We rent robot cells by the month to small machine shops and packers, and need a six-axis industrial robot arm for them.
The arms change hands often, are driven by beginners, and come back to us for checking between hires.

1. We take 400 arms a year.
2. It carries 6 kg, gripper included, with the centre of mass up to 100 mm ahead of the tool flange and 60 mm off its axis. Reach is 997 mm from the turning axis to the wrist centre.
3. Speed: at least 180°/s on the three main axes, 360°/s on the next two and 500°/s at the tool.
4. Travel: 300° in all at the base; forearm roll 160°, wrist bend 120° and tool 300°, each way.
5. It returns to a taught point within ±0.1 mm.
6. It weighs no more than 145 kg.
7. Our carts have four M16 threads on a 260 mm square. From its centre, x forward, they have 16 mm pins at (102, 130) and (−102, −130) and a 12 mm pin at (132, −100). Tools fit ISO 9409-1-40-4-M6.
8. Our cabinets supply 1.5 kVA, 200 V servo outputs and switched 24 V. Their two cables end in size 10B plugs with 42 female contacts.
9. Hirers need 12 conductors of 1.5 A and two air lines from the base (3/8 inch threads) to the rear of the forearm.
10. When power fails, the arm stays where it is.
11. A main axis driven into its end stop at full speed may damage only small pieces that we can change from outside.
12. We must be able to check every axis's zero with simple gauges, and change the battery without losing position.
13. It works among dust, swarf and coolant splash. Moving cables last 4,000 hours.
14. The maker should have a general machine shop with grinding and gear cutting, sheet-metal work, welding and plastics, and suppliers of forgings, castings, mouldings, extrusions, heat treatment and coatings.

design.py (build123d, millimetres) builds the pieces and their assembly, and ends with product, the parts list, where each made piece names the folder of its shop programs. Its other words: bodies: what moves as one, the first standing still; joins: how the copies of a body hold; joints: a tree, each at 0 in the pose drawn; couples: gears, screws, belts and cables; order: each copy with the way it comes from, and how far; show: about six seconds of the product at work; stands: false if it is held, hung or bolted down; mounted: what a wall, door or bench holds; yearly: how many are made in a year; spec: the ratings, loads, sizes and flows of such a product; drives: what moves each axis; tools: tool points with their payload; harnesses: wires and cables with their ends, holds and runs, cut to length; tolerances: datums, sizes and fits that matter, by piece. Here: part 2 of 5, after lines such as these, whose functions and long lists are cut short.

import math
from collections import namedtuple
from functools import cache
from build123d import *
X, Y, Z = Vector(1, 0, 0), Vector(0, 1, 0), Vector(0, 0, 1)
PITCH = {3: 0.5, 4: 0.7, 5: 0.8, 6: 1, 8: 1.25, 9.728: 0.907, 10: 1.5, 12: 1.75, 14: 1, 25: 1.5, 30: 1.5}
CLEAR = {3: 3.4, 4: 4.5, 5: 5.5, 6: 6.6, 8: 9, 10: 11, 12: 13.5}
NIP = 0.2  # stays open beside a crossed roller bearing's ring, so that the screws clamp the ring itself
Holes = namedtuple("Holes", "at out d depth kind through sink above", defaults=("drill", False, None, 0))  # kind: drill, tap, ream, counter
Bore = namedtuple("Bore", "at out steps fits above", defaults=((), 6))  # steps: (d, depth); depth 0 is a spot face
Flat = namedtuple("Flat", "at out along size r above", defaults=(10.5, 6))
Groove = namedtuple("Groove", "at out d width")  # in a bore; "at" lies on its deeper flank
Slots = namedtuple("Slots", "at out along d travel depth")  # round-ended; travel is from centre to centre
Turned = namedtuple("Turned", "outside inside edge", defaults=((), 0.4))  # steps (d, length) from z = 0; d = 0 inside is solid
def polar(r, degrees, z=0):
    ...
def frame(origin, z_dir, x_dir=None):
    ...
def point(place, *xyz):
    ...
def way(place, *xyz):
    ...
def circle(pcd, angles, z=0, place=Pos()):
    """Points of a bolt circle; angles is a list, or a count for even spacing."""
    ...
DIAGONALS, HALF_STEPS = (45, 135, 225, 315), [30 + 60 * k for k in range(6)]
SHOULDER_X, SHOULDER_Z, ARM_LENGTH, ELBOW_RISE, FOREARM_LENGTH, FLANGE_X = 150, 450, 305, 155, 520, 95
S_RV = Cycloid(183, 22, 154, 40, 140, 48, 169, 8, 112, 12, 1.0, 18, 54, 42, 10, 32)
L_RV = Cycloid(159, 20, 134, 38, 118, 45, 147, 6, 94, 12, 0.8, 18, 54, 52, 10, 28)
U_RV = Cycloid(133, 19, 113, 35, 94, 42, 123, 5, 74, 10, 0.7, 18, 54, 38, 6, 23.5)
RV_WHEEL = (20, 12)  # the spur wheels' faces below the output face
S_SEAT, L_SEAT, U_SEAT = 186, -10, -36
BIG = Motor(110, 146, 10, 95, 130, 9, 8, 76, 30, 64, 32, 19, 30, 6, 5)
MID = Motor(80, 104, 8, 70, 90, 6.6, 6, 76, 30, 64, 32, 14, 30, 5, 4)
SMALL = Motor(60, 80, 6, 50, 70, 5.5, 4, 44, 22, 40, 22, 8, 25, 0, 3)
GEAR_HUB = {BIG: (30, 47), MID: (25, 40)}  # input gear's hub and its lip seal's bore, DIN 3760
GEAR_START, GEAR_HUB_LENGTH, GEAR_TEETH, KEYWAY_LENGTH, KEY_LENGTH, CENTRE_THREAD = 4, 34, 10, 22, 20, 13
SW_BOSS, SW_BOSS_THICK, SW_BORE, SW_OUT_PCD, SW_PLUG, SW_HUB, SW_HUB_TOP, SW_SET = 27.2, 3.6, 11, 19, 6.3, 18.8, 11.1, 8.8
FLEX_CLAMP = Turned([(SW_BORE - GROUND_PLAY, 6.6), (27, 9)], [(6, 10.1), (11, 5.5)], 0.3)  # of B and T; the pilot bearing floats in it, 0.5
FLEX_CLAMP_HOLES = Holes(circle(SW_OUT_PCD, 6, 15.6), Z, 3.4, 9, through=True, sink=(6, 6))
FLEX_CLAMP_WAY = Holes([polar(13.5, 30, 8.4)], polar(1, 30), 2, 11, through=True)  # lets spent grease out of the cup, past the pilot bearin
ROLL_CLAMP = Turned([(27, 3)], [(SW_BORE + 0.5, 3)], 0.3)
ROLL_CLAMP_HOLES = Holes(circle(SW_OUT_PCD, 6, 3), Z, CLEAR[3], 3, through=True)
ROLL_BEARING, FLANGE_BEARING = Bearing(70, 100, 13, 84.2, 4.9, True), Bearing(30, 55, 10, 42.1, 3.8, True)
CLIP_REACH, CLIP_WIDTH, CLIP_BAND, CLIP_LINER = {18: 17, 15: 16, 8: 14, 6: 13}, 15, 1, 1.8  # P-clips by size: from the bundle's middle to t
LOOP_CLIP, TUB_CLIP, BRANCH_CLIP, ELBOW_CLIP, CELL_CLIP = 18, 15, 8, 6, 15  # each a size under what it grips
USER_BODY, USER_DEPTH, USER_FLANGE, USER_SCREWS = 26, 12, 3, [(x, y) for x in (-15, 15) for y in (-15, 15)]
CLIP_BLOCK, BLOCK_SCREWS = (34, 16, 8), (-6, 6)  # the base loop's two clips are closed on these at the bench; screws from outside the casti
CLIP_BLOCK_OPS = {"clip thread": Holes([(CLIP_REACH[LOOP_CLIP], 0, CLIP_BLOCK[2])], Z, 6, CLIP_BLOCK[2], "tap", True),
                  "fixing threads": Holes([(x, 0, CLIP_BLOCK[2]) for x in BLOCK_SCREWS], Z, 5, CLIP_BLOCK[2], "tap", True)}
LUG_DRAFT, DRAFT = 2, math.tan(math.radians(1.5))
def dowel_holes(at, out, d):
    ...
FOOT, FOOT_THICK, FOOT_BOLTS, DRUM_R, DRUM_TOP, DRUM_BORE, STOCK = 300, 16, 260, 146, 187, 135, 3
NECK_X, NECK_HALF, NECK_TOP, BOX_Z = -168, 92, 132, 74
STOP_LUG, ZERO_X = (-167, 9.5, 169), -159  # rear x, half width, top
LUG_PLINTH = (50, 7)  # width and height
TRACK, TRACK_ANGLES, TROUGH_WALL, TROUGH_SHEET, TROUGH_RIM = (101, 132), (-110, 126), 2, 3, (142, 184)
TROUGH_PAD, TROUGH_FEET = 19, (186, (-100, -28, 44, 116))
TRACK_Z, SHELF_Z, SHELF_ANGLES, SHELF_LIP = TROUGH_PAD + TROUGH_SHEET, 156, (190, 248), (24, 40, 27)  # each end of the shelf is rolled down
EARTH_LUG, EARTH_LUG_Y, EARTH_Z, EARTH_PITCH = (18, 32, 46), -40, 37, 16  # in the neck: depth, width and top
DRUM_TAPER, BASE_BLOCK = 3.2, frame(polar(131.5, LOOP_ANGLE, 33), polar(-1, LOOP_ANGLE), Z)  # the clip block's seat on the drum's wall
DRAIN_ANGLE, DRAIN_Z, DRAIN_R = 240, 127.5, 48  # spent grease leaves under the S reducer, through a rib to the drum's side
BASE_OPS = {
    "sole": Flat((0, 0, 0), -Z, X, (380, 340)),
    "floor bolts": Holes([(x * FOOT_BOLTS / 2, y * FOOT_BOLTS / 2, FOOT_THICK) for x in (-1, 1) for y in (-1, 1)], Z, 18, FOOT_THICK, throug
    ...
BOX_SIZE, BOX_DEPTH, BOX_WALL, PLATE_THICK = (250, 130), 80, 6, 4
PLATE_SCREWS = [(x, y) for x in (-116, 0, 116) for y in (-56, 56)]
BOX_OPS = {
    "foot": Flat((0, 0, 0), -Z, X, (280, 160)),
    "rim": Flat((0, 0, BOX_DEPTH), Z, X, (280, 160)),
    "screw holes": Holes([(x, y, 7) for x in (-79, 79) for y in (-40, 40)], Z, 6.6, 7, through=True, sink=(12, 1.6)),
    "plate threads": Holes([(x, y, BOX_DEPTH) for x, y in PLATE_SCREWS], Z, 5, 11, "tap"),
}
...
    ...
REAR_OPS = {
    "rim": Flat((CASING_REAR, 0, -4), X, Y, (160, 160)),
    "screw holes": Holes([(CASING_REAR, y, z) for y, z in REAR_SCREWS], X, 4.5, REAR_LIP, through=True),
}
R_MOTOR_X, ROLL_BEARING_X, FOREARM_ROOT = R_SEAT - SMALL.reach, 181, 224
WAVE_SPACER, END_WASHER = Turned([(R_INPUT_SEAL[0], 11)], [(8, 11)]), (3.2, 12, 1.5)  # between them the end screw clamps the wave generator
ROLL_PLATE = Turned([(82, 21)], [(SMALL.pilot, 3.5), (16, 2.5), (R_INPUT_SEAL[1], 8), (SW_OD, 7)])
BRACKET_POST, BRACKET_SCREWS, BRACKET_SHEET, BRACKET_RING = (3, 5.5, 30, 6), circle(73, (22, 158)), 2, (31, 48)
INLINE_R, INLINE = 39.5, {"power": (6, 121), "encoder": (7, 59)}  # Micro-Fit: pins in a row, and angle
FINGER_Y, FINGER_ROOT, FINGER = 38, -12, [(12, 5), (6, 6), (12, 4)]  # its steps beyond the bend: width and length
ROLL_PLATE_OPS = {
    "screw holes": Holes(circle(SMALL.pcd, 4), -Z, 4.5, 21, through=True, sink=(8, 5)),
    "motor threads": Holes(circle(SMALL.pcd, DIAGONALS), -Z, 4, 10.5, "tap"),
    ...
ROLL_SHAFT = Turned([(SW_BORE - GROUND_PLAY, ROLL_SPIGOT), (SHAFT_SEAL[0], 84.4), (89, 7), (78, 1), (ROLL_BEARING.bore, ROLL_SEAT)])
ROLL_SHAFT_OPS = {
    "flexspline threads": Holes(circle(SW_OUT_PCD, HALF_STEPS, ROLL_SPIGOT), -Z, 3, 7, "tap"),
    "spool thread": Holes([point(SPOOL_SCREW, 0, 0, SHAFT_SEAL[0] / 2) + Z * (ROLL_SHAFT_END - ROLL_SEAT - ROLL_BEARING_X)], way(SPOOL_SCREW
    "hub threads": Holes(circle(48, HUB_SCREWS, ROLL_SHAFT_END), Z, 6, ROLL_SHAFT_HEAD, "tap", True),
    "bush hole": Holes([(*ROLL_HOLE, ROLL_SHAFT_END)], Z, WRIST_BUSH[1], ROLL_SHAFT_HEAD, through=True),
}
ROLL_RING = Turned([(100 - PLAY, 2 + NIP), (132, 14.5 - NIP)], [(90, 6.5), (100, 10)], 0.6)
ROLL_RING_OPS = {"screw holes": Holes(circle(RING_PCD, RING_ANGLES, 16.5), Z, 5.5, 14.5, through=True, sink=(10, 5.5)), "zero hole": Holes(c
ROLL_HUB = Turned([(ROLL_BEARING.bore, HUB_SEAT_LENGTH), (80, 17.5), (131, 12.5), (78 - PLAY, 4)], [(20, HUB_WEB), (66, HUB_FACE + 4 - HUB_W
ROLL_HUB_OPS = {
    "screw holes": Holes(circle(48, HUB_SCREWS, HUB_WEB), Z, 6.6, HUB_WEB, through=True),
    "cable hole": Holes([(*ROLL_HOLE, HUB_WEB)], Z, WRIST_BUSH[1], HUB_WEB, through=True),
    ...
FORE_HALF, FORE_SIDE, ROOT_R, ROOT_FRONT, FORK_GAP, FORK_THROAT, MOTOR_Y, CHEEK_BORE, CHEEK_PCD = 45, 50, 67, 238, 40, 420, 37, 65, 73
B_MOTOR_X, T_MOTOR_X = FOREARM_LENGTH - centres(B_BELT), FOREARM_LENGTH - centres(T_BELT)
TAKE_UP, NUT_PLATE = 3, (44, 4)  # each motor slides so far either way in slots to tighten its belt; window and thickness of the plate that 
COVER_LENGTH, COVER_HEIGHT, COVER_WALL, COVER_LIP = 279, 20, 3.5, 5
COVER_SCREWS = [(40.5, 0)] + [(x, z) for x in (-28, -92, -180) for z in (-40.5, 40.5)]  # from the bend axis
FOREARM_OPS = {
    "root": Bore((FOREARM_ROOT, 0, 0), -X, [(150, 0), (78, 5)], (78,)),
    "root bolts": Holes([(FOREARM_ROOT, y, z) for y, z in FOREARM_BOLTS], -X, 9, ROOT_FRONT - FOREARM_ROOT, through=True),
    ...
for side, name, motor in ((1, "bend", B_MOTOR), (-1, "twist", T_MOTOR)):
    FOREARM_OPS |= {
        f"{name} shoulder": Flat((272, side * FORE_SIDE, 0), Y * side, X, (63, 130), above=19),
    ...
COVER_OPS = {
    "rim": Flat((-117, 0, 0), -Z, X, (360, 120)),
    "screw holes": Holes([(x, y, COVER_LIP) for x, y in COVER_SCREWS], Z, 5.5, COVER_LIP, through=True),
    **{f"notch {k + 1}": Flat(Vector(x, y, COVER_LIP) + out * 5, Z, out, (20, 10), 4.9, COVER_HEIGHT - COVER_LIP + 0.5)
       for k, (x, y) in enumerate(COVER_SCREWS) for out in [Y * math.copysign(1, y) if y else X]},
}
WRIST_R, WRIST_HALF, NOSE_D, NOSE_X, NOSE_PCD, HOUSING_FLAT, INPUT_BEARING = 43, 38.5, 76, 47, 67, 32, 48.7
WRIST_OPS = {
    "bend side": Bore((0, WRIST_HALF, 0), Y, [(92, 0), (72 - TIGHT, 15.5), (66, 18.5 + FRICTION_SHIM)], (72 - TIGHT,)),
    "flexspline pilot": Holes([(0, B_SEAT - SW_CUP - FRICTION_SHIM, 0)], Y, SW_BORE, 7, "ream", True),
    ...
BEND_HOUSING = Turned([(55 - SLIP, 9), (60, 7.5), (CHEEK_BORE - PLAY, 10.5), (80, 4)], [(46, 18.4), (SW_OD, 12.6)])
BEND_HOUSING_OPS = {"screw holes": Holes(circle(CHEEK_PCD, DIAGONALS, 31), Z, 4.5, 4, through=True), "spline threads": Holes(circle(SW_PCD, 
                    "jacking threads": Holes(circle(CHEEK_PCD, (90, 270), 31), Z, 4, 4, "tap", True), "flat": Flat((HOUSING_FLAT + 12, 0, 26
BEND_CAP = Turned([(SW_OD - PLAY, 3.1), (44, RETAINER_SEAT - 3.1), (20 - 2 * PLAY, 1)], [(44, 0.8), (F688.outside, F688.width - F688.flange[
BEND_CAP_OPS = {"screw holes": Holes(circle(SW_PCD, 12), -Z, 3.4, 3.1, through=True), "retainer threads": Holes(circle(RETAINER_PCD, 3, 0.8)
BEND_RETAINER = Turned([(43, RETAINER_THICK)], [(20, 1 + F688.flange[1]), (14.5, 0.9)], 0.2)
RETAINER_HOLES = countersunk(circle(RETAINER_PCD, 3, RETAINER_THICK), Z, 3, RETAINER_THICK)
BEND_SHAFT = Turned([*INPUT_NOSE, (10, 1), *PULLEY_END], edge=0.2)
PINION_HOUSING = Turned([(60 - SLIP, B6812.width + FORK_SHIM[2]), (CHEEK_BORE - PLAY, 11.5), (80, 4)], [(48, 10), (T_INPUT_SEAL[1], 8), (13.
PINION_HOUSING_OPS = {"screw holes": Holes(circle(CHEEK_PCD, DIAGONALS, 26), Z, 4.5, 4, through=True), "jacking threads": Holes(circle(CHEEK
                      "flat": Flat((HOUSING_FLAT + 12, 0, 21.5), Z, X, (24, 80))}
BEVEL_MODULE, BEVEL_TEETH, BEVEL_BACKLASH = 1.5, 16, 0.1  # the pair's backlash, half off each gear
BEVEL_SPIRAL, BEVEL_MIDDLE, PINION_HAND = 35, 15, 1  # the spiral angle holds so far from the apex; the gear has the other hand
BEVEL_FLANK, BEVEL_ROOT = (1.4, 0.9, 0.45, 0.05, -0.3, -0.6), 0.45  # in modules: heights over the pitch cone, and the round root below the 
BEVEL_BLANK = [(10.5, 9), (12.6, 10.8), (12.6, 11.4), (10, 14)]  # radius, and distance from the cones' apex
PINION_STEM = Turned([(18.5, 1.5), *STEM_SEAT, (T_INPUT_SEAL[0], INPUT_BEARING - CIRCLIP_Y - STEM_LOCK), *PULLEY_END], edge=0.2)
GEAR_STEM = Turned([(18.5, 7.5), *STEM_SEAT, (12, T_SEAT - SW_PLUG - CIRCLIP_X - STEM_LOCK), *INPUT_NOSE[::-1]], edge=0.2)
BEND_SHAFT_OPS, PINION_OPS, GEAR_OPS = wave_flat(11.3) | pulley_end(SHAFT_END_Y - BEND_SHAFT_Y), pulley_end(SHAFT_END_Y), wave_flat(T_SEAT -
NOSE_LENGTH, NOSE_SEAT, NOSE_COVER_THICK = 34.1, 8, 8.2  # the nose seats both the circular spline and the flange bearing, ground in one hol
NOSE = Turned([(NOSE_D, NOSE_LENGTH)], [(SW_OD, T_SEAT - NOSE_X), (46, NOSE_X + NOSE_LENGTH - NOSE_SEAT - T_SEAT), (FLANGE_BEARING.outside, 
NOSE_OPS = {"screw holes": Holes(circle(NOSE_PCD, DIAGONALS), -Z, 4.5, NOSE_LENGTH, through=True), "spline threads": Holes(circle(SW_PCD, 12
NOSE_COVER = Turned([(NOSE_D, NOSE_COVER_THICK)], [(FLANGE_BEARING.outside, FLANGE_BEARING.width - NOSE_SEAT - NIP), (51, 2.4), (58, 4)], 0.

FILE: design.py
NOSE_COVER_OPS = {"screw holes": Holes(circle(NOSE_PCD, DIAGONALS, NOSE_COVER_THICK), Z, 4.5, NOSE_COVER_THICK, through=True, sink=(7.4, 4)),
                  "zero hole": Holes(circle(NOSE_PCD, 1, NOSE_COVER_THICK), Z, 4, NOSE_COVER_THICK, "ream", True)}  # in line with the flange's dowel hole
OUTPUT_WASHER, OUTPUT_DOWELS = Turned([(37, 2), (FLANGE_BEARING.bore, 3)], [(SW_BORE, 5)], 0.2), circle(23, (90, 270))
OUTPUT_WASHER_OPS = {"screw holes": Holes(circle(SW_OUT_PCD, 6), -Z, 3.4, 5, through=True), "dowel holes": Holes(OUTPUT_DOWELS, -Z, 3, 5, "ream", True)}
TOOL_FLANGE = Turned([(FLANGE_BEARING.bore, 7 - NIP), (37, 0.8), (50, 11.1)], [(0, 12.7), (25, 6)])  # ISO 9409-1-40-4-M6; the pilot stands 5.5 clear of the cover
TOOL_FLANGE_OPS = {
    "flexspline threads": Holes(circle(SW_OUT_PCD, 6), -Z, 3, 9, "tap"),
    "washer dowel holes": dowel_holes(OUTPUT_DOWELS, -Z, 3),
    "tool threads": Holes(circle(40, DIAGONALS, 18.7), Z, 6, 7, "tap"),  # blind, as the grease lies behind
    "dowel hole": Holes(circle(40, 1, 18.7), Z, 6, 7, "ream"),
}


# ================================================================ Modelling aids

UPWARD, DOWNWARD = (Align.CENTER, Align.CENTER, Align.MIN), (Align.CENTER, Align.CENTER, Align.MAX)
RISING = Plane((0, 0, 0), Z, Y)  # rows run along z and give x, then y
ALONG_ARM = Plane((0, 0, 0), Z, -Y)
ALONG_ROLL = Plane((0, 0, 0), X, -Y)


def outline(plane, corners):
    """A polygon; a corner with a third number is rounded by that radius."""
    with BuildSketch(plane) as sketch:
        with BuildLine():
            Polyline(*[c[:2] for c in corners], close=True)
        make_face()
        for c in corners:
            if len(c) > 2:
                fillet(sketch.vertices().sort_by_distance((c[0], c[1], 0))[0], c[2])
    return sketch.sketch


def oblong(plane, size, r, at=(0, 0)):
    with BuildSketch(plane) as sketch:
        with Locations(at):
            RectangleRounded(*size, r)
    return sketch.sketch


def slot(plane, op):
    with BuildSketch(plane) as sketch:
        SlotCenterToCenter(op.travel, op.d)
    return sketch.sketch


def lug(corners, y, inward, outward):
    """A drafted block on the part that is being built: its outline passes through these points at y, and it narrows toward +y."""
    section = outline(Plane((0, y, 0), Z, Y), [(p.Z, p.X, 2) for p in corners])
    side = round(section.face().normal_at().Y)
    extrude(section, side * outward, taper=LUG_DRAFT)
    extrude(section, -side * inward, taper=-LUG_DRAFT)


def contour(steps, edge, inside=False, z=0, ends=(9, 9)):
    """(radius, z) along turned steps, with a lead-in chamfer on each edge that stands proud."""
    sign, line = -1 if inside else 1, []
    for k, (d, length) in enumerate(steps):
        proud = [sign * (d - steps[j][0]) / 2 if 0 <= j < len(steps) else ends[j > 0] for j in (k - 1, k + 1)]
        first, last = [edge if d > 6 * inside and p > 1.5 * edge and length > 1.5 * edge else 0 for p in proud]
        line += [(d / 2 - sign * first, z)] * bool(first) + [(d / 2, z + first), (d / 2, z + length - last)] + [(d / 2 - sign * last, z + length)] * bool(last)
        z += length
    return line


def half_section(piece):
    outer = contour(piece.outside, piece.edge)
    inner = contour(piece.inside, piece.edge, True) or [(0, 0), (0, outer[-1][1])]
    return outline(Plane.XZ, outer + inner[::-1])


def drill_size(holes):
    return round(holes.d - (PITCH[holes.d] if holes.kind == "tap" else 0.2 * (holes.kind == "ream")), 1)


def drilled_depth(holes):
    """How deep the drill's full diameter goes."""
    return holes.depth + 0.6 * holes.through + (2 * PITCH[holes.d] if holes.kind == "tap" else 1.5 * (holes.kind == "ream"))


def cutter(op):
    """What one hole, bore or groove takes away, with its mouth on z = 0."""
    if isinstance(op, Bore):
        line, top = [(0, op.above)], op.above
        for d, depth in op.steps:
            mouth = min(top, 0)
            lead = [(d / 2 + 0.5, top)] * (top > 0) + [(d / 2 + 0.5, mouth), (d / 2, mouth - 0.5)] if d in op.fits else [(d / 2, top)]
            line, top = line + lead + [(d / 2, -depth)], -depth
        line.append((0, top))
    elif isinstance(op, Groove):
        line = [(0, op.width), (op.d / 2, op.width), (op.d / 2, 0), (0, 0)]
    else:
        r, deep, top = drill_size(op) / 2, drilled_depth(op), op.above + 0.5
        cone = (op.sink[0] - op.d) / 2 if op.kind == "countersink" else 0
        line = [(0, top)] + ([(op.sink[0] / 2, top), (op.sink[0] / 2, -op.sink[1]), (op.d / 2, -op.sink[1] - cone)] if op.sink else [(op.d / 2, top)])
        if op.through:
            line += [(op.d / 2, -op.depth - 0.6), (0, -op.depth - 0.6)]
        else:
            line += [(op.d / 2, -op.depth), (r, -op.depth)] * (op.kind != "drill") + [(r, -deep), (0, -deep - 0.364 * r)]
    with BuildPart() as tool:
        revolve(outline(Plane.XZ, line), Axis.Z)
    return tool.part


def machine(*ops):
    """Cuts faces, bores and holes from the part that is being built."""
    for op in ops:
        if isinstance(op, Flat):
            extrude(oblong(Plane(op.at, op.along, op.out), op.size, op.r), op.above, mode=Mode.SUBTRACT)
        elif isinstance(op, Slots):
            for at in op.at:
                extrude(slot(Plane(at, op.along, op.out).offset(-op.depth), op), op.depth + 0.5, mode=Mode.SUBTRACT)
        else:
            tool = cutter(op)
            with Locations(*[frame(p, op.out) * Rot(0, 0, 17) for p in (op.at if isinstance(op, Holes) else [op.at])]):
                add(tool, mode=Mode.SUBTRACT)


def quarters(x, y0, y1, z0, z1, n, mid):
    """The four curves round a section at x. Fullness 2 is an ellipse, 6 nearly square; both halves lean in from mid by 1.5 degrees of draft."""
    curves = []
    for side, high in ((1, z1 - mid), (-1, z1 - mid), (-1, z0 - mid), (1, z0 - mid)):
        half, bulge = (y1 - y0) / 2, 2 ** (-1 / n)
        b = min(1, (8 * bulge - 1) / 6)
        a, lean = (16 * bulge - 5 - 6 * b) / 4, 0.026 * abs(high) * min(1, n - 2)
        poles = [(x, (y0 + y1) / 2 + side * u * (half - lean * v), mid + high * v) for u, v in ((1, 0), (1, a), (b, b), (a, 1), (0, 1))]
        curves.append(Edge.make_bezier(*(poles if side * high > 0 else poles[::-1])))
    return curves


def even(rows, count, level=False):
    """Rows at even steps, on curves that pass through the given ones and never overshoot them; level: they run out parallel at the last."""
    rates = [[(v - u) / (b[0] - a[0]) for u, v in zip(a, b)] for a, b in zip(rows, rows[1:])]
    ends = rates[0], [1] + [0] * len(rows[0]) if level else rates[-1]
    slopes = [ends[0], *([2 * p * q / (p + q) if p * q > 0 else 0 for p, q in zip(a, b)] for a, b in zip(rates, rates[1:])), ends[1]]
    out = []
    for i in range(count):
        x = rows[0][0] + (rows[-1][0] - rows[0][0]) * i / (count - 1)
        k = sum(r[0] < x for r in rows[1:-1])
        h = rows[k + 1][0] - rows[k][0]
        t = (x - rows[k][0]) / h
        out.append([(1 + 2 * t) * (1 - t) ** 2 * a + t * (1 - t) ** 2 * h * p + t * t * (3 - 2 * t) * b + t * t * (t - 1) * h * q
                    for a, b, p, q in zip(rows[k], rows[k + 1], slopes[k], slopes[k + 1])])
    return out


def body(rows, plane):
    """A smooth solid through rows (x, y0, y1, z0, z1, fullness, mid)."""
    return Solid.make_loft([plane * Wire(quarters(*row)) for row in even(rows, 2 * len(rows) - 1)])


def domed(rows, r, plane):
    """The same, with its first end closed by a rounded edge."""
    sections, lean = even(rows, 2 * len(rows) - 1), polar(r, 8)
    x, y0, y1, z0, z1, *rest = sections[0]
    edge = [(x - p.Y, y0 - p.X, y1 + p.X, z0 - p.X, z1 + p.X, *rest) for p in (polar(r, a) - lean for a in (8, 28, 48, 68, 88))]
    faces = [f for run in (sections, edge) for f in Solid.make_loft([Wire(quarters(*row)) for row in run]).faces() if abs(f.center().X - x) > 0.01]
    return plane * Solid(Shell(faces))


def rounded_run(x, corners):
    """Lines and arcs at x from the first corner (y, z) to the last; a corner between them with a third number is rounded by that radius."""
    spots = [Vector(x, *c[:2]) for c in corners]
    edges, last = [], spots[0]
    for before, at, after, corner in zip(spots, spots[1:], spots[2:], corners[1:]):
        back, on, r = (before - at).normalized(), (after - at).normalized(), sum(corner[2:])
        half = math.acos(back.dot(on)) / 2
        edges.append(Edge.make_line(last, at + back * r / math.tan(half)))
        last = at + on * r / math.tan(half)
        if r:
            edges.append(Edge.make_three_point_arc(edges[-1] @ 1, at + (back + on).normalized() * (r / math.sin(half) - r), last))
    return edges + [Edge.make_line(last, spots[-1])]


def box_section(x, side):
    """A section that is symmetric about y = 0, from the corners of one side; the first of them is sharp."""
    other = [(-c[0], *c[1:]) for c in side]
    return Wire(rounded_run(x, [*side[:-1], *other[-2::-1], other[-1], side[-1], side[0]]))


def beam(rows, plane):
    """A box beam with rounded edges, whose last section swings half a turn about its joint's axis."""
    sides = [(z, [(half, ARM_PARTING), (face, outer, ARM_RIDGE), (half - 0.4, ARM_INNER, ARM_BELLY)]) for z, half, face, outer in even(rows, 21, level=True)]
    z, (parting, ridge, belly) = sides[-1]
    flanks = [f for f in Solid.make_loft([box_section(*side) for side in sides]).faces() if f.center().X < z - 1]
    head = [Face.revolve(edge, 180, Axis((z, 0, 0), -Z)) for edge in rounded_run(z, [(0, belly[1]), belly, parting, ridge, (0, ridge[1])])[1:-1]]
    rims = [min((e for f in head for e in f.edges() if e.bounding_box().size.Z < 0.01), key=lambda e: abs(e.center().Z - corner[1])) for corner in (belly, ridge)]
    return plane * Solid(Shell(flanks + head + [Face(Wire([rim, Edge.make_line(rim @ 1, rim @ 0)])) for rim in rims]))


def barrel(rows):
    """Flats between rounded creases, straight from row to row; top and bottom are drafted from the parting at y = 0."""
    sections = []
    for x, top, bottom, half, near, upper, lower, far in rows:
        sides = [[(top - BARREL_DRAFT * half, side * half, BARREL_CREASE), (upper, y, BARREL_CREASE), (lower, y, BARREL_CREASE), (bottom + BARREL_DRAFT * half, side * half, BARREL_CREASE)][::side]
                 for side, y in ((1, near), (-1, -far))]
        sections.append(Wire(rounded_run(x, [(top, 0), *sides[0], (bottom, 0), *sides[1], (top, 0)])))
    return ALONG_ROLL * Solid.make_loft(sections, ruled=True)


def involute(module, teeth, radius, backlash):
    """Half the angle, in radians, that a 20 degree tooth spans at a radius."""
    base, spread = module * teeth / 2 * math.cos(math.radians(20)), lambda a: math.tan(a) - a
    return (math.pi / 2 - backlash / module) / teeth + spread(math.radians(20)) - spread(math.acos(min(1, base / radius)))


def spur(plane, module, teeth, backlash=0.08):
    """A spur gear's outline, with a tooth on +x."""
    radii = [module * (teeth / 2 + h) for h in (-1.25, 0, 1)]
    flank = [(r, math.degrees(involute(module, teeth, r, backlash))) for r in radii]
    with BuildSketch(plane) as sketch:
        edges = []
        for k in range(teeth):
            rise, fall = [[polar(r, 360 * k / teeth + side * a) for r, a in flank] for side in (-1, 1)]
            edges += [Edge.make_three_point_arc(*rise), Edge.make_line(rise[2], fall[2]), Edge.make_three_point_arc(*fall[::-1]),
                      Edge.make_line(fall[0], polar(radii[0], 360 * (k + 1) / teeth - flank[0][1]))]
        make_face(edges)
    return sketch.sketch


# ================================================================ Castings: a skin with its stock, the cored rooms, then the machining

@cache
def base_skin():
    with BuildPart() as skin:
        extrude(oblong(Plane.XY.offset(-STOCK), (FOOT + 0.2, FOOT + 0.2), 12), FOOT_THICK + STOCK, taper=1.5)
        revolve(outline(Plane.XZ, [(0, FOOT_THICK), (DRUM_R, FOOT_THICK), (DRUM_R - DRUM_TAPER, DRUM_TOP, 2), (0, DRUM_TOP)]), Axis.Z)
        fillet(skin.edges().filter_by(lambda e: e.geom_type == GeomType.CIRCLE and abs(e.radius - DRUM_R) < 0.01), 3)
        extrude(oblong(Plane.XY.offset(-STOCK), (90, 2 * NECK_HALF + 4), 6, (NECK_X + 39.5, 0)), NECK_TOP + STOCK, taper=1.2)
        extrude(oblong(Plane.XY.offset(NECK_TOP), (32, 2 * STOP_LUG[1] + 1), 3, (STOP_LUG[0] + 16, 0)), STOP_LUG[2] - NECK_TOP, taper=1.2)
        extrude(oblong(Plane.XY.offset(NECK_TOP), (32, LUG_PLINTH[0]), 3, (STOP_LUG[0] + 15.5, 0)), LUG_PLINTH[1], taper=1.2)
    return skin.part


@cache
def base_rooms():
    """The cable room round the pedestal with its way to the connector box, and the hollow under the pedestal"""
    with BuildPart() as ring:
        revolve(outline(Plane.XZ, [(0, 146), (80, 146, 3), (84, FOOT_THICK, 6), (DRUM_BORE, FOOT_THICK, 4), (DRUM_BORE + 1, DRUM_TOP), (DRUM_BORE - 2, DRUM_TOP + 30), (0, DRUM_TOP + 30)]), Axis.Z)
        extrude(oblong(Plane((-100, 0, 69), Y, -X), (136, 100), 12), 110)
        extrude(oblong(Plane(polar(76, DRAIN_ANGLE, DRAIN_Z), Z, polar(1, DRAIN_ANGLE)), (20, 20), 8), 62, mode=Mode.SUBTRACT)
        extrude(oblong(Plane(BASE_BLOCK), (46, 24), 3, (5, 0)), -6, mode=Mode.SUBTRACT)
        extrude(oblong(Plane((NECK_X + EARTH_LUG[0], EARTH_LUG_Y, 0), Y, -X), (EARTH_LUG[1], 2 * EARTH_LUG[2]), 6), EARTH_LUG[0] + 8, mode=Mode.SUBTRACT)
        with Locations(*circle(*TROUGH_FEET, TROUGH_PAD)):
            Cone(13, 12, 5, align=DOWNWARD, mode=Mode.SUBTRACT)
    with BuildPart() as hollow:
        revolve(outline(Plane.XZ, [(0, -33), (69, -33), (72, -STOCK), (70, 117, 3), (0, 117)]), Axis.Z)
    return [ring.part, hollow.part]


def make_base():
    with BuildPart() as base:
        add(base_skin())
        add(base_rooms(), mode=Mode.SUBTRACT)
        machine(*BASE_OPS.values())
    return base.part


BOX_RIM = Plane((0, 0, BOX_DEPTH + 2), X, -Z)


def connector_box_skin():
    with BuildPart() as skin:
        extrude(oblong(BOX_RIM, BOX_SIZE, 9), BOX_DEPTH + 4, taper=1.2)
    return skin.part


def connector_box_room():
    with BuildPart() as room:
        extrude(oblong(BOX_RIM, [s - 2 * BOX_WALL for s in BOX_SIZE], 6), BOX_DEPTH - 5, taper=1.6)
        fillet(room.faces().sort_by(Axis.Z)[0].edges(), 3)
        with Locations(*[(x, y, BOX_DEPTH + 2) for x, y in PLATE_SCREWS]):
            Cylinder(6, 19, align=DOWNWARD, mode=Mode.SUBTRACT)
        extrude(oblong(Plane((0, -3, 8), X, -Z), (134, 94), 12), 25, taper=3)
    return room.part


def make_connector_box():
    with BuildPart() as box:
        add(connector_box_skin())
        add(connector_box_room(), mode=Mode.SUBTRACT)
        machine(*BOX_OPS.values())
    return box.part


def tub_plan(z, inset, front):
    with BuildSketch(Plane.XY.offset(z)) as plan:
        Circle(TUB_R - inset)
        with Locations((front, 0)):
            Rectangle(TUB_R, 2 * (TUB_HALF - inset), align=(Align.MAX, Align.CENTER), mode=Mode.INTERSECT)
        fillet(plan.vertices().sort_by(Axis.X)[:2], 16 - inset)
    return plan.sketch


def riser_plan(z, width):
    with BuildSketch(Plane.XY.offset(z)) as plan:
        SlotArc(Edge.make_three_point_arc(*[polar(TUB_CLIP_R, a) for a in RISER_ANGLES]), width)
    return plan.sketch


@cache
def head_table():
    """The disc with the cable tub behind, the motor boss, and the wall that carries the cable guard."""
    ramp = LID_RAMP + 2
    with BuildPart() as table:
        extrude(tub_plan(DISC_LOW, -1.5, TUB_FRONT + 2), 110, taper=1.2)
        extrude(tub_plan(DISC_TOP, TUB_WALL + 1, TUB_FRONT + 20), 110, taper=-1.5, mode=Mode.SUBTRACT)
        for x, y, z in LID_SCREWS:
            with Locations((x, y, DISC_TOP - 1)):
                Cone(8.4, 6.5, z + 4 - DISC_TOP, align=UPWARD)
        extrude(outline(Plane.XZ, [(-230, LID_LOW + 2), (ramp + 2, LID_LOW + 2), (ramp + 2 + LID_HIGH - LID_LOW, LID_HIGH + 2), (0, LID_HIGH + 2), (0, 330), (-230, 330)]), 140, both=True, mode=Mode.SUBTRACT)
        revolve(outline(Plane.XZ, [(0, S_SEAT - STOCK), (92, S_SEAT - STOCK), (92.5, DISC_LOW), (DISC_R, DISC_LOW), (DISC_R - 0.6, DISC_TOP, 2.5), (90, DISC_TOP, 6),
                                   (86, 230, 8), (0, 230)]), Axis.Z)
        extrude(oblong(Plane.XY.offset(DISC_TOP - 1), (136, 19), 4, (-6, GUARD_Y + 6)), 25, taper=1.5)
        extrude(oblong(Plane.XY.offset(DISC_TOP - 1), (28, 34), 4, (-66, GUARD_Y + 13)), 54, taper=1.5)
        extrude(riser_plan(KERB_TOP, RISER_SLOT + 2 * KERB_WALL), DISC_TOP - 1 - KERB_TOP, taper=-2)
        extrude(oblong(Plane.XY.offset(KERB_TOP).rotated((0, 0, TUB_CLIP_ANGLE)), (50, 20), 4, (TUB_CLIP_R - 14, 0)), DISC_TOP - 1 - KERB_TOP, taper=-2)  # the clip's pad
        extrude(riser_plan(DISC_LOW - 0.5, RISER_SLOT), KERB_TOP + 1 - DISC_LOW, taper=-3, mode=Mode.SUBTRACT)
    return table.part


@cache
def head_column():
    """The column that leans forward to the shoulder housing, with its two stop faces, the rib at its foot and the lug on top."""
    far, shoulder = L_SEAT + L_RV.gap, Axis((SHOULDER_X, 0, SHOULDER_Z), Y)
    rear = Pos(SHOULDER_X, 0) * radial(SHOULDER_Z, L_FACES[0])
    with BuildPart() as column:
        add(body(COLUMN, RISING))
        extrude(outline(Plane(rear * frame((0, -14, 0), Y, Z)), [(90, 2), (L_STOP_R + 16, 2), (L_STOP_R + 16, -10, 8), (L_STOP_R + 24, -56), (90, -40)]), 32, Y)  # boss under the rear face
        revolve(oblong(Plane(rear * frame((0, -6, L_STOP_R - 4), X, Y)), (48, 48), 3), shoulder, L_FACES[1] - L_FACES[0], mode=Mode.SUBTRACT)  # the way of the lower arm's buffers
        revolve(outline(Plane((SHOULDER_X, 0, SHOULDER_Z), -Z, X), [(0, L_SEAT + 17), (62, L_SEAT + 17, 4), (64, L_SEAT - STOCK), (HOUSING_R - 1, L_SEAT - STOCK), (HOUSING_R, far - 1, 16),
                                                                   (75, far - 1), (73, far + STOCK), (0, far + STOCK)]), shoulder)
        extrude(outline(Plane.XZ.offset(-2), COLUMN_POCKET), -90, taper=-2, mode=Mode.SUBTRACT)
        extrude(oblong(Plane.XY.offset(530), (56, 22), 6, (144, 30)), 48, taper=1.5)
        loft([oblong(Plane.XY.offset(DISC_TOP - 1), (18, 86), 6, (84, -71)), oblong(Plane.XY.offset(280), (10, 10), 4, (84, -29))])
    return column.part


@cache
def turning_head_skin():
    with BuildPart() as skin:
        add(head_table())
        add(head_column())
    return skin.part


def make_turning_head():
    with BuildPart() as head:
        add(turning_head_skin())
        machine(*HEAD_OPS.values())
    return head.part


@cache
def lower_arm_skin():
    with BuildPart() as skin:
        add(beam(ARM_ROWS, ALONG_ARM))
        for z, (r, inner, face_r, face) in ((0, SHOULDER_HUB), (ARM_LENGTH, ELBOW_HUB)):
            hub = [(0, -inner), (r - DRAFT * (ARM_PARTING - inner), -inner, 3), (r, -ARM_PARTING), (r - DRAFT * 6, -ARM_PARTING - 6, 8), (face_r, -face, 6), (0, -face)]
            revolve(outline(Plane((0, 0, z), Z, -X), [((-1 if z else 1) * c[0], *c[1:]) for c in hub]), Axis((0, 0, z), Y))
        revolve(outline(Plane.XY.rotated((0, 20, 0)), [(0, 0), (80, 0), (78, -35, 3), (66, -35, 2), (65, -47, 3), (0, -47)]), Axis.Y, mode=Mode.SUBTRACT)
        (rear, front), (low, high) = L_STOPS, U_STOPS  # the lugs that carry the buffers
        lug([point(rear, -16, 0, 0), point(rear, 16, 0, 0), point(front, 16, 0, 0), point(front, -16, 0, 0)], 0, ARM_PARTING, 16)
        lug([point(high, -12, 0, 0), point(high, 20, 0, 0), point(high, 20, 0, 18), point(high, 42, 0, 18), point(low, 15, 0, 0), point(low, -14, 0, 0), point(high, -12, 0, -8)],
            U_STOP_Y, 24, 13.5)
        extrude(outline(Plane(radial(ARM_LENGTH, U_ZERO_ANGLE) * frame((0, -ARM_PARTING, 0), Y, Z)), [(72, -16), (U_ZERO_R + 8, -9, 5), (U_ZERO_R + 8, 9, 5), (72, 16)]), 13, both=True, taper=LUG_DRAFT)  # ear for the zero pin
    return skin.part


def arm_windows():
    """Outlines, on their floors, of the tunnel's mouth over the shoulder and of the recess that runs out of it round the elbow bolts."""
    with BuildSketch(Plane.XZ.offset(-LEDGE_Y)) as recess:
        side = [(RECESS_R, ARM_LENGTH), *UPPER_WINDOW]
        add(outline(Plane.XY, [(-c[0], *c[1:]) for c in side] + side[::-1]))
        with Locations((0, ARM_LENGTH)):
            Circle(RECESS_R)
    return outline(Plane.XZ.offset(SHOULDER_HUB[3] + 0.5), LOWER_WINDOW), recess.sketch


@cache
def lower_arm_room():
    with BuildPart() as room:
        loft([oblong(Plane.XY.offset(z), (2 * half, roof - floor), 6, (0, -(roof + floor) / 2)) for z, half, floor, roof in even(TUNNEL, 13)])
        revolve(outline(Plane.XY.offset(ARM_LENGTH), [(0, -30), (77, -30), (76, -68, 8), (62, LEDGE_Y - 4), (0, LEDGE_Y - 4)]), Axis((0, 0, ARM_LENGTH), Y), mode=Mode.SUBTRACT)
        extrude(oblong(Plane(ARM_SADDLE).offset(-40), (130, SADDLE_WIDTH + 4), 3), 40, taper=2, mode=Mode.SUBTRACT)  # rib under the saddle
        for window in arm_windows():
            extrude(window, 56, -Y, taper=-2)
        extrude(oblong(Plane.XZ.offset(-RECESS_Y), (130, 120), 3, (0, LEDGE_Z + 60)), 20, Y, mode=Mode.SUBTRACT)  # the elbow bolts' seat stands over the ledge
    return room.part


def make_lower_arm():
    with BuildPart() as arm:
        add(lower_arm_skin())
        add(lower_arm_room(), mode=Mode.SUBTRACT)
        machine(*ARM_OPS.values())
    return arm.part


def hose_hood():
    with BuildSketch(Plane(INLET).offset(HOOD_HIGH)) as hood:
        with BuildLine():
            arc = CenterArc((0, 0), HOOD_R - HOOD_RIB[1] / 2, HOOD_END, 90 - HOOD_END)
            Line(arc @ 1, arc @ 1 - X * (HOOD_RIB[0] - HOOD_RIB[1] / 2))
            offset(amount=HOOD_RIB[1] / 2)
        make_face()
    return hood.sketch

@cache
def elbow_casing_skin():
    with BuildPart() as skin:
        add(barrel(BARREL))
        extrude(oblong(Plane.XZ, (CASING_FRONT - CASING_REAR + 5.8, 200), 1, ((CASING_FRONT + CASING_REAR) / 2, 0)), 90, both=True, taper=1.1, mode=Mode.INTERSECT)
        add(body(NECK, RISING))
        front, rear = [Plane(radial(-ELBOW_RISE, a) * frame((0, 0, 0), -Y, X)) for a in U_FACES]
        extrude(outline(front, [(3, 86), (3, 148, 4), (-20, 196), (-34, 190), (-24, 86)]), 32, both=True, taper=LUG_DRAFT)  # front rib
        extrude(oblong(front.offset(9), (40, 110), 3, (20.5, 121)), 30, taper=-LUG_DRAFT, mode=Mode.SUBTRACT)  # its stop face
        revolve(outline(Plane((0, 0, -ELBOW_RISE), -Z, X), [(0, U_SEAT + 17), (52, U_SEAT + 17, 3), (53.5, U_SEAT - STOCK), (69, U_SEAT - STOCK), (70, 0), (54, 1), (52, 5), (0, 5)]), Axis((0, 0, -ELBOW_RISE), Y))
        extrude(outline(rear, [(-0.9, 60), (-0.9, 104, 3), (18, 104, 5), (30, 56)]), 35, -Y, taper=LUG_DRAFT)  # stop lug
        for x0, x1, top, rows in PADS.values():
            extrude(oblong(Plane.XZ, (x1 - x0, 22), 2.5, ((x0 + x1) / 2, top + STOCK - 11)), PAD_HALF, both=True, taper=1.5)
        extrude(oblong(Plane(HATCH).offset(-45), [s + 4 for s in HATCH_SIZE], 9), 45 + STOCK, taper=2)
        with Locations(frame(USER_OUT - Y * STOCK, -Y)):
            Cone(26.8, 25.5, 56, align=DOWNWARD)
        extrude(oblong(Plane(USER_OUT + Y, X, -Y), (40, 18), 2, (1, -20)), 16, Y, taper=-1.5)  # web between this boss and the horseshoe
        with Locations(INLET * Pos(0, 0, STOCK)):
            Cone(INLET_R + 1, INLET_R, 36, align=DOWNWARD)
        extrude(hose_hood(), 44, Y, taper=-1.5)
    return skin.part


@cache
def elbow_casing_room():
    with BuildPart() as room:
        add(barrel(BARREL_ROOM))
        add(body(NECK_ROOM, RISING))
        revolve(outline(Plane.XY, [(CASING_REAR, 0), (CASING_REAR, 30), (SEAL_BOSS_X, 27, 4), (SEAL_BOSS_X, 0)]), Axis.X, mode=Mode.SUBTRACT)
        with Locations(frame(USER_OUT + Y * 11.5, -Y)):  # the socket's boss is hollow
            Cone(20, 18, 50, align=DOWNWARD)
        with Locations(INLET):  # the gland's boss
            Cone(INLET_R + 3, INLET_R - 3, 23, align=DOWNWARD, mode=Mode.SUBTRACT)
        revolve(outline(Plane.XY, [(8, 0), (8, 20), (86, 20), (88, 17.5), (95, 17.5), (95, 13), (130, 13), (130, 42), (250, 42), (250, 0)]), Axis.X)
        extrude(oblong(Plane(HATCH).offset(-36), (82, 52), 12), 40)
    return room.part


def make_elbow_casing():
    with BuildPart() as casing:
        add(elbow_casing_skin())
        add(elbow_casing_room(), mode=Mode.SUBTRACT)
        machine(*CASING_OPS.values())
    return casing.part


def rear_cup(wall):
    """The rear cover's outside, or with a wall its inside: a tapering cup with a rib below and a flute for each screw."""
    with BuildPart() as cup:
        add(domed([(x + wall * (x > 0), a + wall, b - wall, c + wall, d - wall, n, mid) for x, a, b, c, d, n, mid in REAR_ROWS], REAR_ROUND - wall, ALONG_ROLL))
        if not wall:
            extrude(oblong(Plane((REAR_ROWS[-1][0], -24, -61.5), Y, -X), (14, 16), 4.5), 110, taper=1.1)
        with Locations(*[frame((CASING_REAR - REAR_LIP + 5 * wall, y, z), -X) for y, z in REAR_SCREWS]):
            Cone(7.5 + 0.9 * wall, 10.5 + 0.9 * wall, 140, align=UPWARD, mode=Mode.SUBTRACT)
    return cup.part


def make_rear_cover():
    with BuildPart() as cover:
        add(rear_cup(0))
        add(rear_cup(REAR_WALL), mode=Mode.SUBTRACT)
        machine(*REAR_OPS.values())
    return cover.part


def tongue(plane, length, half, r):
    """Round about the origin, square at the far end."""
    with BuildSketch(plane) as sketch:
        Circle(half)
        Rectangle(length, 2 * half, align=(Align.MAX, Align.CENTER))
        fillet(sketch.vertices().group_by(Axis.X)[0], r)
    return sketch.sketch


@cache
def forearm_skin():
    with BuildPart() as skin:
        extrude(tongue(Plane((FOREARM_LENGTH, 0, 0), X, Y), FOREARM_LENGTH - ROOT_FRONT + 2, FORE_HALF + 1.2, 5), FORE_SIDE + 2.5, both=True, taper=1.3)
        revolve(outline(Plane.XY, [(FOREARM_ROOT - 5, 0), (FOREARM_ROOT - 2, ROOT_R), (ROOT_FRONT + 2, ROOT_R, 3), (ROOT_FRONT + 24, 42), (ROOT_FRONT + 24, 0)]), Axis.X)
    return skin.part


def forearm_windows():
    """Each motor goes in from the side opposite its belt"""
    return [oblong(Plane((x, side * 25, 0), X, Y * side), (74, 70), 10) for x, side in ((B_MOTOR_X, -1), (T_MOTOR_X + 1, 1))]


@cache
def forearm_rooms():
    with BuildPart() as bay:
        extrude(oblong(Plane.YZ.offset(250), (2 * MOTOR_Y - 5, 77), 5), FORK_THROAT - 257)
        with Locations(frame((180, 0, 0), X)):
            Cylinder(33, 75, align=UPWARD)
        for window in forearm_windows():
            extrude(window, 45, taper=1.2)
    with BuildPart() as fork:
        extrude(oblong(Plane.XY, (180, 2 * FORK_GAP), 12, (FORK_THROAT + 90, 0)), 75, both=True)
    return [bay.part, fork.part]


def make_forearm():
    with BuildPart() as forearm:
        add(forearm_skin())
        add(forearm_rooms(), mode=Mode.SUBTRACT)
        machine(*FOREARM_OPS.values())
    return forearm.part


@cache
def side_cover_room():
    with BuildPart() as room:
        extrude(tongue(Plane.XY.offset(-2), COVER_LENGTH - COVER_WALL, FORE_HALF - COVER_WALL, 7), COVER_HEIGHT - COVER_WALL + 2, taper=2)
        fillet(room.faces().sort_by(Axis.Z)[-1].edges(), 5.5)
        with Locations(*[(x, y, -2) for x, y in COVER_SCREWS]):
            Cone(7.8, 8.6, COVER_HEIGHT, align=UPWARD, mode=Mode.SUBTRACT)
    return room.part


def side_cover_skin():
    with BuildPart() as skin:
        extrude(tongue(Plane.XY.offset(-2), COVER_LENGTH, FORE_HALF, 10.5), COVER_HEIGHT + 2, taper=2)
        fillet(skin.faces().sort_by(Axis.Z)[-1].edges(), 9)
    return skin.part


@cache
def make_side_cover():
    with BuildPart() as cover:
        add(side_cover_skin())
        add(side_cover_room(), mode=Mode.SUBTRACT)
        machine(*COVER_OPS.values())
    return cover.part


@cache
def wrist_body_skin():
    with BuildPart() as skin:
        revolve(outline(Plane.XY.rotated((0, 180, 0)), [(0, -50), (WRIST_R, -50), (WRIST_R, 50), (0, 50)]), Axis.Y)
        revolve(outline(Plane.XY, [(0, 0), (0, NOSE_D / 2), (60, NOSE_D / 2), (60, 0)]), Axis.X)
        extrude(oblong(Plane.XY, (2 * (NOSE_X + STOCK), 2 * (WRIST_HALF + STOCK)), 2), 50, both=True, taper=1.5, mode=Mode.INTERSECT)
    return skin.part


def make_wrist_body():
    with BuildPart() as wrist:
        add(wrist_body_skin())
        machine(*WRIST_OPS.values())
    return wrist.part


# ================================================================ Sheet and milled pieces

SOCKET_HOLES = [(x + i * SOCKET_SCREWS[0] / 2, y + j * SOCKET_SCREWS[1] / 2, PLATE_THICK) for x, y in MAIN_SOCKETS for i in (-1, 1) for j in (-1, 1)]
PLATE_OPS = {
    "socket threads": Holes(SOCKET_HOLES, Z, 4, PLATE_THICK, "tap", True),
    "battery plate threads": Holes([(BATTERY_AT[0] + x, y, PLATE_THICK) for x, y in BATTERY_SCREWS], Z, 4, PLATE_THICK, "tap", True),
    "earth thread": Holes([(*EARTH_AT, PLATE_THICK)], Z, 5, PLATE_THICK, "tap", True),
    "user socket threads": Holes([(USER_IN[0] + x, USER_IN[1] + y, PLATE_THICK) for x, y in USER_SCREWS], Z, 3, PLATE_THICK, "tap", True),
}
BATTERY_OPS = {
    "screw holes": Holes([(x, y, BATTERY_THICK) for x, y in BATTERY_SCREWS], Z, CLEAR[4], BATTERY_THICK, through=True),
    "standoff threads": Holes([(BOARD_AT[0] - x, BOARD_AT[1] + y, BATTERY_THICK) for x, y in BOARD_HOLES], Z, 3, BATTERY_THICK, "tap", True),
    "clip thread": Holes([(CELL_AT[0], CELL_AT[1] + CLIP_REACH[CELL_CLIP], BATTERY_THICK)], Z, 6, BATTERY_THICK, "tap", True),
}


def make_connector_plate():
    with BuildPart() as plate:
        with BuildSketch():
            RectangleRounded(*BOX_SIZE, 9)
            with Locations(*MAIN_SOCKETS):
                RectangleRounded(*SOCKET_CUTOUT, 2, mode=Mode.SUBTRACT)
            with Locations(BATTERY_AT):
                RectangleRounded(*BATTERY_WINDOW, 3, mode=Mode.SUBTRACT)
            for spots, d in ((PLATE_SCREWS, 5.5), ([USER_IN], USER_BODY + 0.5), (AIR_IN, 14.5)):
                with Locations(*spots):
                    Circle(d / 2, mode=Mode.SUBTRACT)
        extrude(amount=PLATE_THICK)
        machine(*PLATE_OPS.values())
    return plate.part


def make_battery_plate():
    with BuildPart() as plate:
        with BuildSketch():
            RectangleRounded(*BATTERY_PLATE, 10)
        extrude(amount=BATTERY_THICK)
        machine(*BATTERY_OPS.values())
    return plate.part


def make_casing_hatch():
    with BuildPart() as hatch:
        with BuildSketch():
            RectangleRounded(*HATCH_SIZE, 7)
            for spots, d in ((HATCH_SCREWS, 4.5), (HATCH_PORTS[:1], HATCH_GLAND[0] + 0.4), (HATCH_PORTS[1:], 14.5)):
                with Locations(*spots):
                    Circle(d / 2, mode=Mode.SUBTRACT)
        extrude(amount=PLATE_THICK)
    return hatch.part


@cache
def make_clip_block():
    with BuildPart() as block:
        extrude(oblong(Plane.XY, CLIP_BLOCK[:2], 3, (6, 0)), CLIP_BLOCK[2])
        machine(*CLIP_BLOCK_OPS.values())
    return block.part


NUT_PLATE_THREADS = Holes(circle(SMALL.pcd, DIAGONALS, NUT_PLATE[1]), Z, 5, NUT_PLATE[1], "tap", True)


@cache
def make_motor_nut_plate():
    with BuildPart() as plate:
        with BuildSketch():
            RectangleRounded(SMALL.square, SMALL.square, 5)
            Circle(NUT_PLATE[0] / 2, mode=Mode.SUBTRACT)
        extrude(amount=NUT_PLATE[1])
        machine(NUT_PLATE_THREADS)
    return plate.part


def make_head_lid():
    top, mitre = LID_RAMP + LID_HIGH - LID_LOW, SHEET * math.tan(math.radians(22.5))
    with BuildPart() as lid:
        extrude(outline(Plane.XZ, [(-TUB_R - 1, LID_LOW), (LID_RAMP, LID_LOW, 2 * SHEET), (top, LID_HIGH, SHEET), (0, LID_HIGH), (0, LID_HIGH + SHEET),
                                   (top - mitre, LID_HIGH + SHEET, 2 * SHEET), (LID_RAMP - mitre, LID_LOW + SHEET, SHEET), (-TUB_R - 1, LID_LOW + SHEET)]), TUB_HALF + 1, both=True)
        extrude(tub_plan(LID_LOW - 1, 0, TUB_FRONT), 50, mode=Mode.INTERSECT)
        with Locations(*LID_SCREWS):
            Cylinder(3, 6 * SHEET, mode=Mode.SUBTRACT)
    return lid.part


def guard_roofs():
    """Start, direction and length of the two flanges that fold over the harness; they stop short of each other at the corner."""
    edges = [(Vector(a), Vector(b) - Vector(a)) for a, b in (GUARD[1:3], GUARD[2:4])]
    return [(a + run.normalized() * skip, run.normalized(), run.length - skip - 1) for (a, run), skip in zip(edges, (8, 1))]


def guard_holes():
    inside = [(point(place, at), CLEAR[holes.d]) for place, holes in ((GUARD_SADDLE, SADDLE_THREADS), (GUARD_BLOCK, GUARD_BLOCK_OPS["fixing threads"])) for at in holes.at]
    return [(at, CLEAR[6]) for at in GUARD_SCREWS] + [((p.X, p.Z), d) for p, d in inside]


def make_cable_guard():
    with BuildPart() as guard:
        extrude(outline(Plane.XY, GUARD), SHEET, Z)
        for start, along, length in guard_roofs():
            profile = [(0, 0), (0, SHEET), (2 * SHEET + 1, SHEET, 2 * SHEET), (2 * SHEET + 1, -GUARD_ROOF), (SHEET + 1, -GUARD_ROOF), (SHEET + 1, 0, SHEET)]
            extrude(outline(Plane(start, Z.cross(along), along), profile), length, along)
        for at, d in guard_holes():
            with Locations(at):
                Cylinder(d / 2, 4 * SHEET, mode=Mode.SUBTRACT)
    return guard.part


def make_guard_block():
    with BuildPart() as block:
        extrude(oblong(Plane.XY, (GUARD_BLOCK_LENGTH, CLIP_BLOCK[1]), 3), CLIP_BLOCK[2])
        machine(*GUARD_BLOCK_OPS.values())
    return block.part


SADDLE_OUTLINE = [(-30, 0), (-30, 26, 6), (-15, CONDUIT + 5, 10), (15, CONDUIT + 5, 10), (30, 26, 6), (30, 0)]


@cache
def make_conduit_saddle():
    with BuildPart() as saddle:
        extrude(outline(Plane.XZ, SADDLE_OUTLINE), SADDLE_WIDTH / 2, both=True)
        with BuildSketch(Plane.XZ):
            SlotOverall(2 * CONDUIT, CONDUIT, rotation=90)
        extrude(amount=SADDLE_WIDTH, both=True, mode=Mode.SUBTRACT)
        machine(SADDLE_THREADS)
    return saddle.part


def bracket_arch():
    with BuildSketch() as arch:
        Circle(BRACKET_RING[1])
        Circle(BRACKET_RING[0], mode=Mode.SUBTRACT)
        add(outline(Plane.XY, [(-60, 6), (0, 6), (0, FINGER_ROOT + 5), (60, FINGER_ROOT + 5), (60, -60), (-60, -60)]), mode=Mode.SUBTRACT)
        with Locations(*REAR_SCREWS):  # clear of the rear cover's flutes
            Circle(15, mode=Mode.SUBTRACT)
        with Locations((FINGER_Y, FINGER_ROOT)):
            Rectangle(FINGER[0][0], 6, align=(Align.CENTER, Align.MIN))
        for pins, angle in INLINE.values():
            with Locations(polar(INLINE_R, angle)):
                Rectangle(7.3, 3 * pins + 1.3, rotation=angle, mode=Mode.SUBTRACT)
        with Locations(*BRACKET_SCREWS):
            Circle(CLEAR[3] / 2, mode=Mode.SUBTRACT)
    return arch.sketch


def bracket_finger(plane):
    edge = contour(FINGER, 0)
    return outline(plane, edge + [(-x, y) for x, y in edge[::-1]])


def make_plug_bracket():
    knee = Vector(FINGER_Y, FINGER_ROOT, -BRACKET_SHEET)
    with BuildPart() as bracket:
        extrude(bracket_arch(), BRACKET_SHEET)
        revolve(bracket.faces().sort_by(Axis.Y)[0], Axis(knee, X), 90)
        extrude(bracket_finger(Plane(knee - Y * BRACKET_SHEET, X, Y)), BRACKET_SHEET, -Y)
    return bracket.part


def make_stop_dog():
    wide, long, plate, leg, high = DOG
    with BuildPart() as dog:
        half = [(long / 2, 0), (long / 2, -plate), (leg / 2, -plate, 5.5), (leg / 2, -high)]
        extrude(outline(Plane.YZ, half + [(-c[0], *c[1:]) for c in half[::-1]]), wide / 2, both=True)
        machine(*DOG_OPS.values())
    return dog.part


def make_battery_board():
    with BuildPart() as board:
        with BuildSketch():
            Rectangle(*BOARD_SIZE)
            with Locations(*BOARD_HOLES):
                Circle(1.6, mode=Mode.SUBTRACT)
        extrude(amount=1.6)
    return board.part


# ================================================================ Cable guides

def sector(radii, heights, angles):
    """Part of a ring round the z axis of the part that is being built."""
    (r0, r1), (z0, z1), (start, end) = radii, heights, angles
    revolve(outline(Plane.XZ.rotated((0, 0, start)), [(r0, z0), (r1, z0), (r1, z1), (r0, z1)]), Axis.Z, end - start)


def make_trough_floor():
    with BuildPart() as floor:
        sector((TROUGH_FEET[0] / 2 - 6, TRACK[1] + TROUGH_WALL), (0, TROUGH_SHEET), TRACK_ANGLES)
        with Locations(*circle(*TROUGH_FEET)):
            rod(6, 0, TROUGH_SHEET, Mode.SUBTRACT)
    return floor.part


def make_trough_inner_wall():
    with BuildPart() as wall:
        sector((TRACK[0] - TROUGH_WALL, TRACK[0]), (TRACK_Z, SHELF_Z), TRACK_ANGLES)
    return wall.part


def make_trough_outer_wall():
    radii = (TRACK[1], TRACK[1] + TROUGH_WALL)
    with BuildPart() as wall:
        sector(radii, TROUGH_RIM, (TRACK_ANGLES[0], TRACK_ANGLES[0] + 360))
        sector(radii, (TRACK_Z, TROUGH_RIM[0]), TRACK_ANGLES)
    return wall.part


def shelf_ends():
    """The middle of each end's lower edge; z points on along the track, and x up."""
    return [frame(polar((TRACK[0] + TRACK[1]) / 2, a, SHELF_Z - TROUGH_SHEET), polar(side, a + 90), Z) for side, a in zip((-1, 1), SHELF_ANGLES)]


def make_trough_shelf():
    with BuildPart() as shelf:
        sector((TRACK[0] + 1, TRACK[1]), (SHELF_Z - TROUGH_SHEET, SHELF_Z), SHELF_ANGLES)
        for edge in shelf_ends():
            with BuildSketch(edge):
                Rectangle(TROUGH_SHEET, SHELF_LIP[2], align=(Align.MIN, Align.CENTER))
            revolve(axis=Axis(point(edge, -SHELF_LIP[0], 0, 0), way(edge, -Y)), revolution_arc=SHELF_LIP[1])
    return shelf.part


def helical_wall(radii, thick, turns, start, along, tie_angle):
    """A left-hand helix of the part that is being built, from an angle and height, with two holes there for a tie."""
    with BuildSketch(Plane.XZ, mode=Mode.PRIVATE) as section:
        with Locations((sum(radii) / 2, 0)):
            Rectangle(radii[1] - radii[0], thick)
    wall = sweep(section.sketch, Edge.make_helix(COIL_PITCH, COIL_PITCH * turns, TIE_R, lefthand=True), is_frenet=True, mode=Mode.PRIVATE)
    add(frame((0, 0, start[1]), along, polar(1, start[0])) * wall)
    for side in (-1, 1):
        add(Pos(polar(TIE_R + side * 4, tie_angle, start[1])) * Cylinder(1.75, 6, mode=Mode.PRIVATE), mode=Mode.SUBTRACT)


def make_coil_drum():
    with BuildPart() as drum:
        sector((COIL_D / 2 - COIL_WALL, COIL_D / 2), (COIL_X, COIL_X + COIL_LENGTH), (DRUM_WINDOW[1], DRUM_WINDOW[0] + 360))
        helical_wall((SPOOL_D / 2 + 2, COIL_D / 2 - 1), COIL_WALL, RAMP_TURNS, RAMP_START, Z, DRUM_TIE)
        for angle in COIL_POSTS[1]:
            with Locations(polar(COIL_POSTS[0] / 2, angle)):
                rod(10, COIL_X, RAMP_START[1] + COIL_PITCH * ((RAMP_START[0] - angle) % 360) / 360)
        machine(DRUM_HOLES, TRUNK_TIE_HOLES)
    return drum.part


def make_coil_spool():
    with BuildPart() as spool:
        rod(SPOOL_D, COIL_X, COIL_X + COIL_LENGTH)
        helical_wall((SPOOL_D / 2 - 1, RIB_R), RIB_THICK, RIB_TURNS, RIB_END, -Z, SPOOL_TIE)
        rod(SHAFT_SEAL[0] + 0.3, COIL_X, COIL_X + COIL_LENGTH, Mode.SUBTRACT)
        machine(SPOOL_HOLE)
    return spool.part


# ================================================================ Turned pieces, gears and pulleys

def turned(piece, *ops):
    with BuildPart() as part:
        revolve(half_section(piece), Axis.Z)
        machine(*ops)
    return part.part


def input_gear_blank(rv, motor):
    """Hub on the motor's shaft, a neck for the hob to run out in, and the pinion."""
    length, socket = rv.gap + rv.face - RV_WHEEL[1] + 1 - GEAR_START, motor.reach - GEAR_START
    return Turned([(GEAR_HUB[motor][0], GEAR_HUB_LENGTH), (round(rv.module * (rv.pinion - 3), 1), length - GEAR_HUB_LENGTH - GEAR_TEETH), (rv.module * (rv.pinion + 2), GEAR_TEETH)],
                  [(motor.shaft, socket), (motor.centre + 0.5, length - socket)], 0.3)


def keyway_top(motor):  # DIN 6885
    return motor.shaft / 2 + motor.key / 2 - 0.2


def input_gear(rv, motor):
    blank = input_gear_blank(rv, motor)
    with BuildPart() as gear:
        revolve(half_section(blank), Axis.Z)
        with BuildSketch(Plane.XY.offset(sum(length for d, length in blank.outside))):
            Circle(rv.module * rv.pinion)
            add(spur(Plane.XY, rv.module, rv.pinion), mode=Mode.SUBTRACT)
        extrude(amount=-GEAR_TEETH - 1, mode=Mode.SUBTRACT)
        Box(keyway_top(motor), motor.key, KEYWAY_LENGTH, align=(Align.MIN, Align.CENTER, Align.MIN), mode=Mode.SUBTRACT)
    return gear.part


def make_s_input_gear():
    return input_gear(S_RV, MID)


def make_l_input_gear():
    return input_gear(L_RV, BIG)


def make_u_input_gear():
    return input_gear(U_RV, MID)


def make_motor_base():
    return turned(MOTOR_BASE, *MOTOR_BASE_OPS.values())


def make_roll_motor_plate():
    return turned(ROLL_PLATE, *ROLL_PLATE_OPS.values())


def make_wave_spacer():
    return turned(WAVE_SPACER)


def make_roll_shaft():
    return turned(ROLL_SHAFT, *ROLL_SHAFT_OPS.values())


def make_roll_bearing_ring():
    return turned(ROLL_RING, *ROLL_RING_OPS.values())


def make_roll_hub():
    return turned(ROLL_HUB, *ROLL_HUB_OPS.values())


@cache
def make_flexspline_clamp():
    return turned(FLEX_CLAMP, FLEX_CLAMP_HOLES, FLEX_CLAMP_WAY)


def make_roll_clamp():
    return turned(ROLL_CLAMP, ROLL_CLAMP_HOLES)


def make_conduit_gland():
    return turned(CONDUIT_GLAND, GLAND_HOLES)


def make_bend_housing():
    return turned(BEND_HOUSING, *BEND_HOUSING_OPS.values())


def make_bend_cap():
    return turned(BEND_CAP, *BEND_CAP_OPS.values())


def make_bend_retainer():
    return turned(BEND_RETAINER, RETAINER_HOLES)


def make_bend_shaft():
    return turned(BEND_SHAFT, *BEND_SHAFT_OPS.values())


def make_pinion_housing():
    return turned(PINION_HOUSING, *PINION_HOUSING_OPS.values())


def bevel_ray(height, side):
    """A line of a tooth gap's flank, so many modules above the pitch cone: where it passes z = 1 on its way from the apex."""
    teeth = BEVEL_TEETH * math.sqrt(2)
    cone = BEVEL_MODULE * teeth / 2
    half = math.pi / BEVEL_TEETH - math.sqrt(2) * involute(BEVEL_MODULE, teeth, cone + height * BEVEL_MODULE, BEVEL_BACKLASH / 2)
    return polar(math.tan(math.pi / 4 + math.atan(height * BEVEL_MODULE / cone)), side * math.degrees(half), 1)


def bevel_gap():
    """These lines round one gap: down a flank, through the root and up the other."""
    half = [(h, 1) for h in BEVEL_FLANK] + [(BEVEL_FLANK[-1] - BEVEL_ROOT * p.Y, p.X) for p in (polar(1, 30), polar(1, 60))]
    return [bevel_ray(*p) for p in half + [(BEVEL_FLANK[-1] - BEVEL_ROOT, 0)] + [(h, -side) for h, side in half[::-1]]]


def on_spiral(at, hand):
    """A point of a straight tooth, turned about the axis to its place on the spiral."""
    return at.rotate(Axis.Z, hand * math.degrees(math.sqrt(2) * math.tan(math.radians(BEVEL_SPIRAL)) * (at.length / BEVEL_MIDDLE - 1)))


def bevel_profile(stem):
    return BEVEL_BLANK + contour(stem.outside, stem.edge, z=BEVEL_BLANK[-1][1], ends=(0, 9))


def bevel_shaft(stem, ops, hand):
    """A spiral mitre gear on its stem; the apex is the origin and the middle of a gap lies on +x."""
    profile = bevel_profile(stem)
    sections = [[on_spiral(ray * z, hand) for ray in bevel_gap()] for z in range(BEVEL_BLANK[0][1] - 1, BEVEL_BLANK[-1][1] + 2)]
    gap = Solid.make_loft([Wire([Edge.make_spline(points, parameters=list(range(len(points)))), Edge.make_line(points[-1], points[0])]) for points in sections])
    with BuildPart() as gear:
        revolve(outline(Plane.XZ.rotated((0, 0, 180 / BEVEL_TEETH + 90)), [(0, profile[0][1]), *profile, (0, profile[-1][1])]), Axis.Z)
        with PolarLocations(0, BEVEL_TEETH):
            add(gap, mode=Mode.SUBTRACT)
        machine(*ops.values())
    return gear.part

def make_bevel_pinion():
    return bevel_shaft(PINION_STEM, PINION_OPS, PINION_HAND)


def make_bevel_gear():
    return bevel_shaft(GEAR_STEM, GEAR_OPS, -PINION_HAND)


def make_wrist_nose():
    return turned(NOSE, *NOSE_OPS.values())


def make_nose_cover():
    return turned(NOSE_COVER, *NOSE_COVER_OPS.values())


def make_output_washer():
    return turned(OUTPUT_WASHER, *OUTPUT_WASHER_OPS.values())
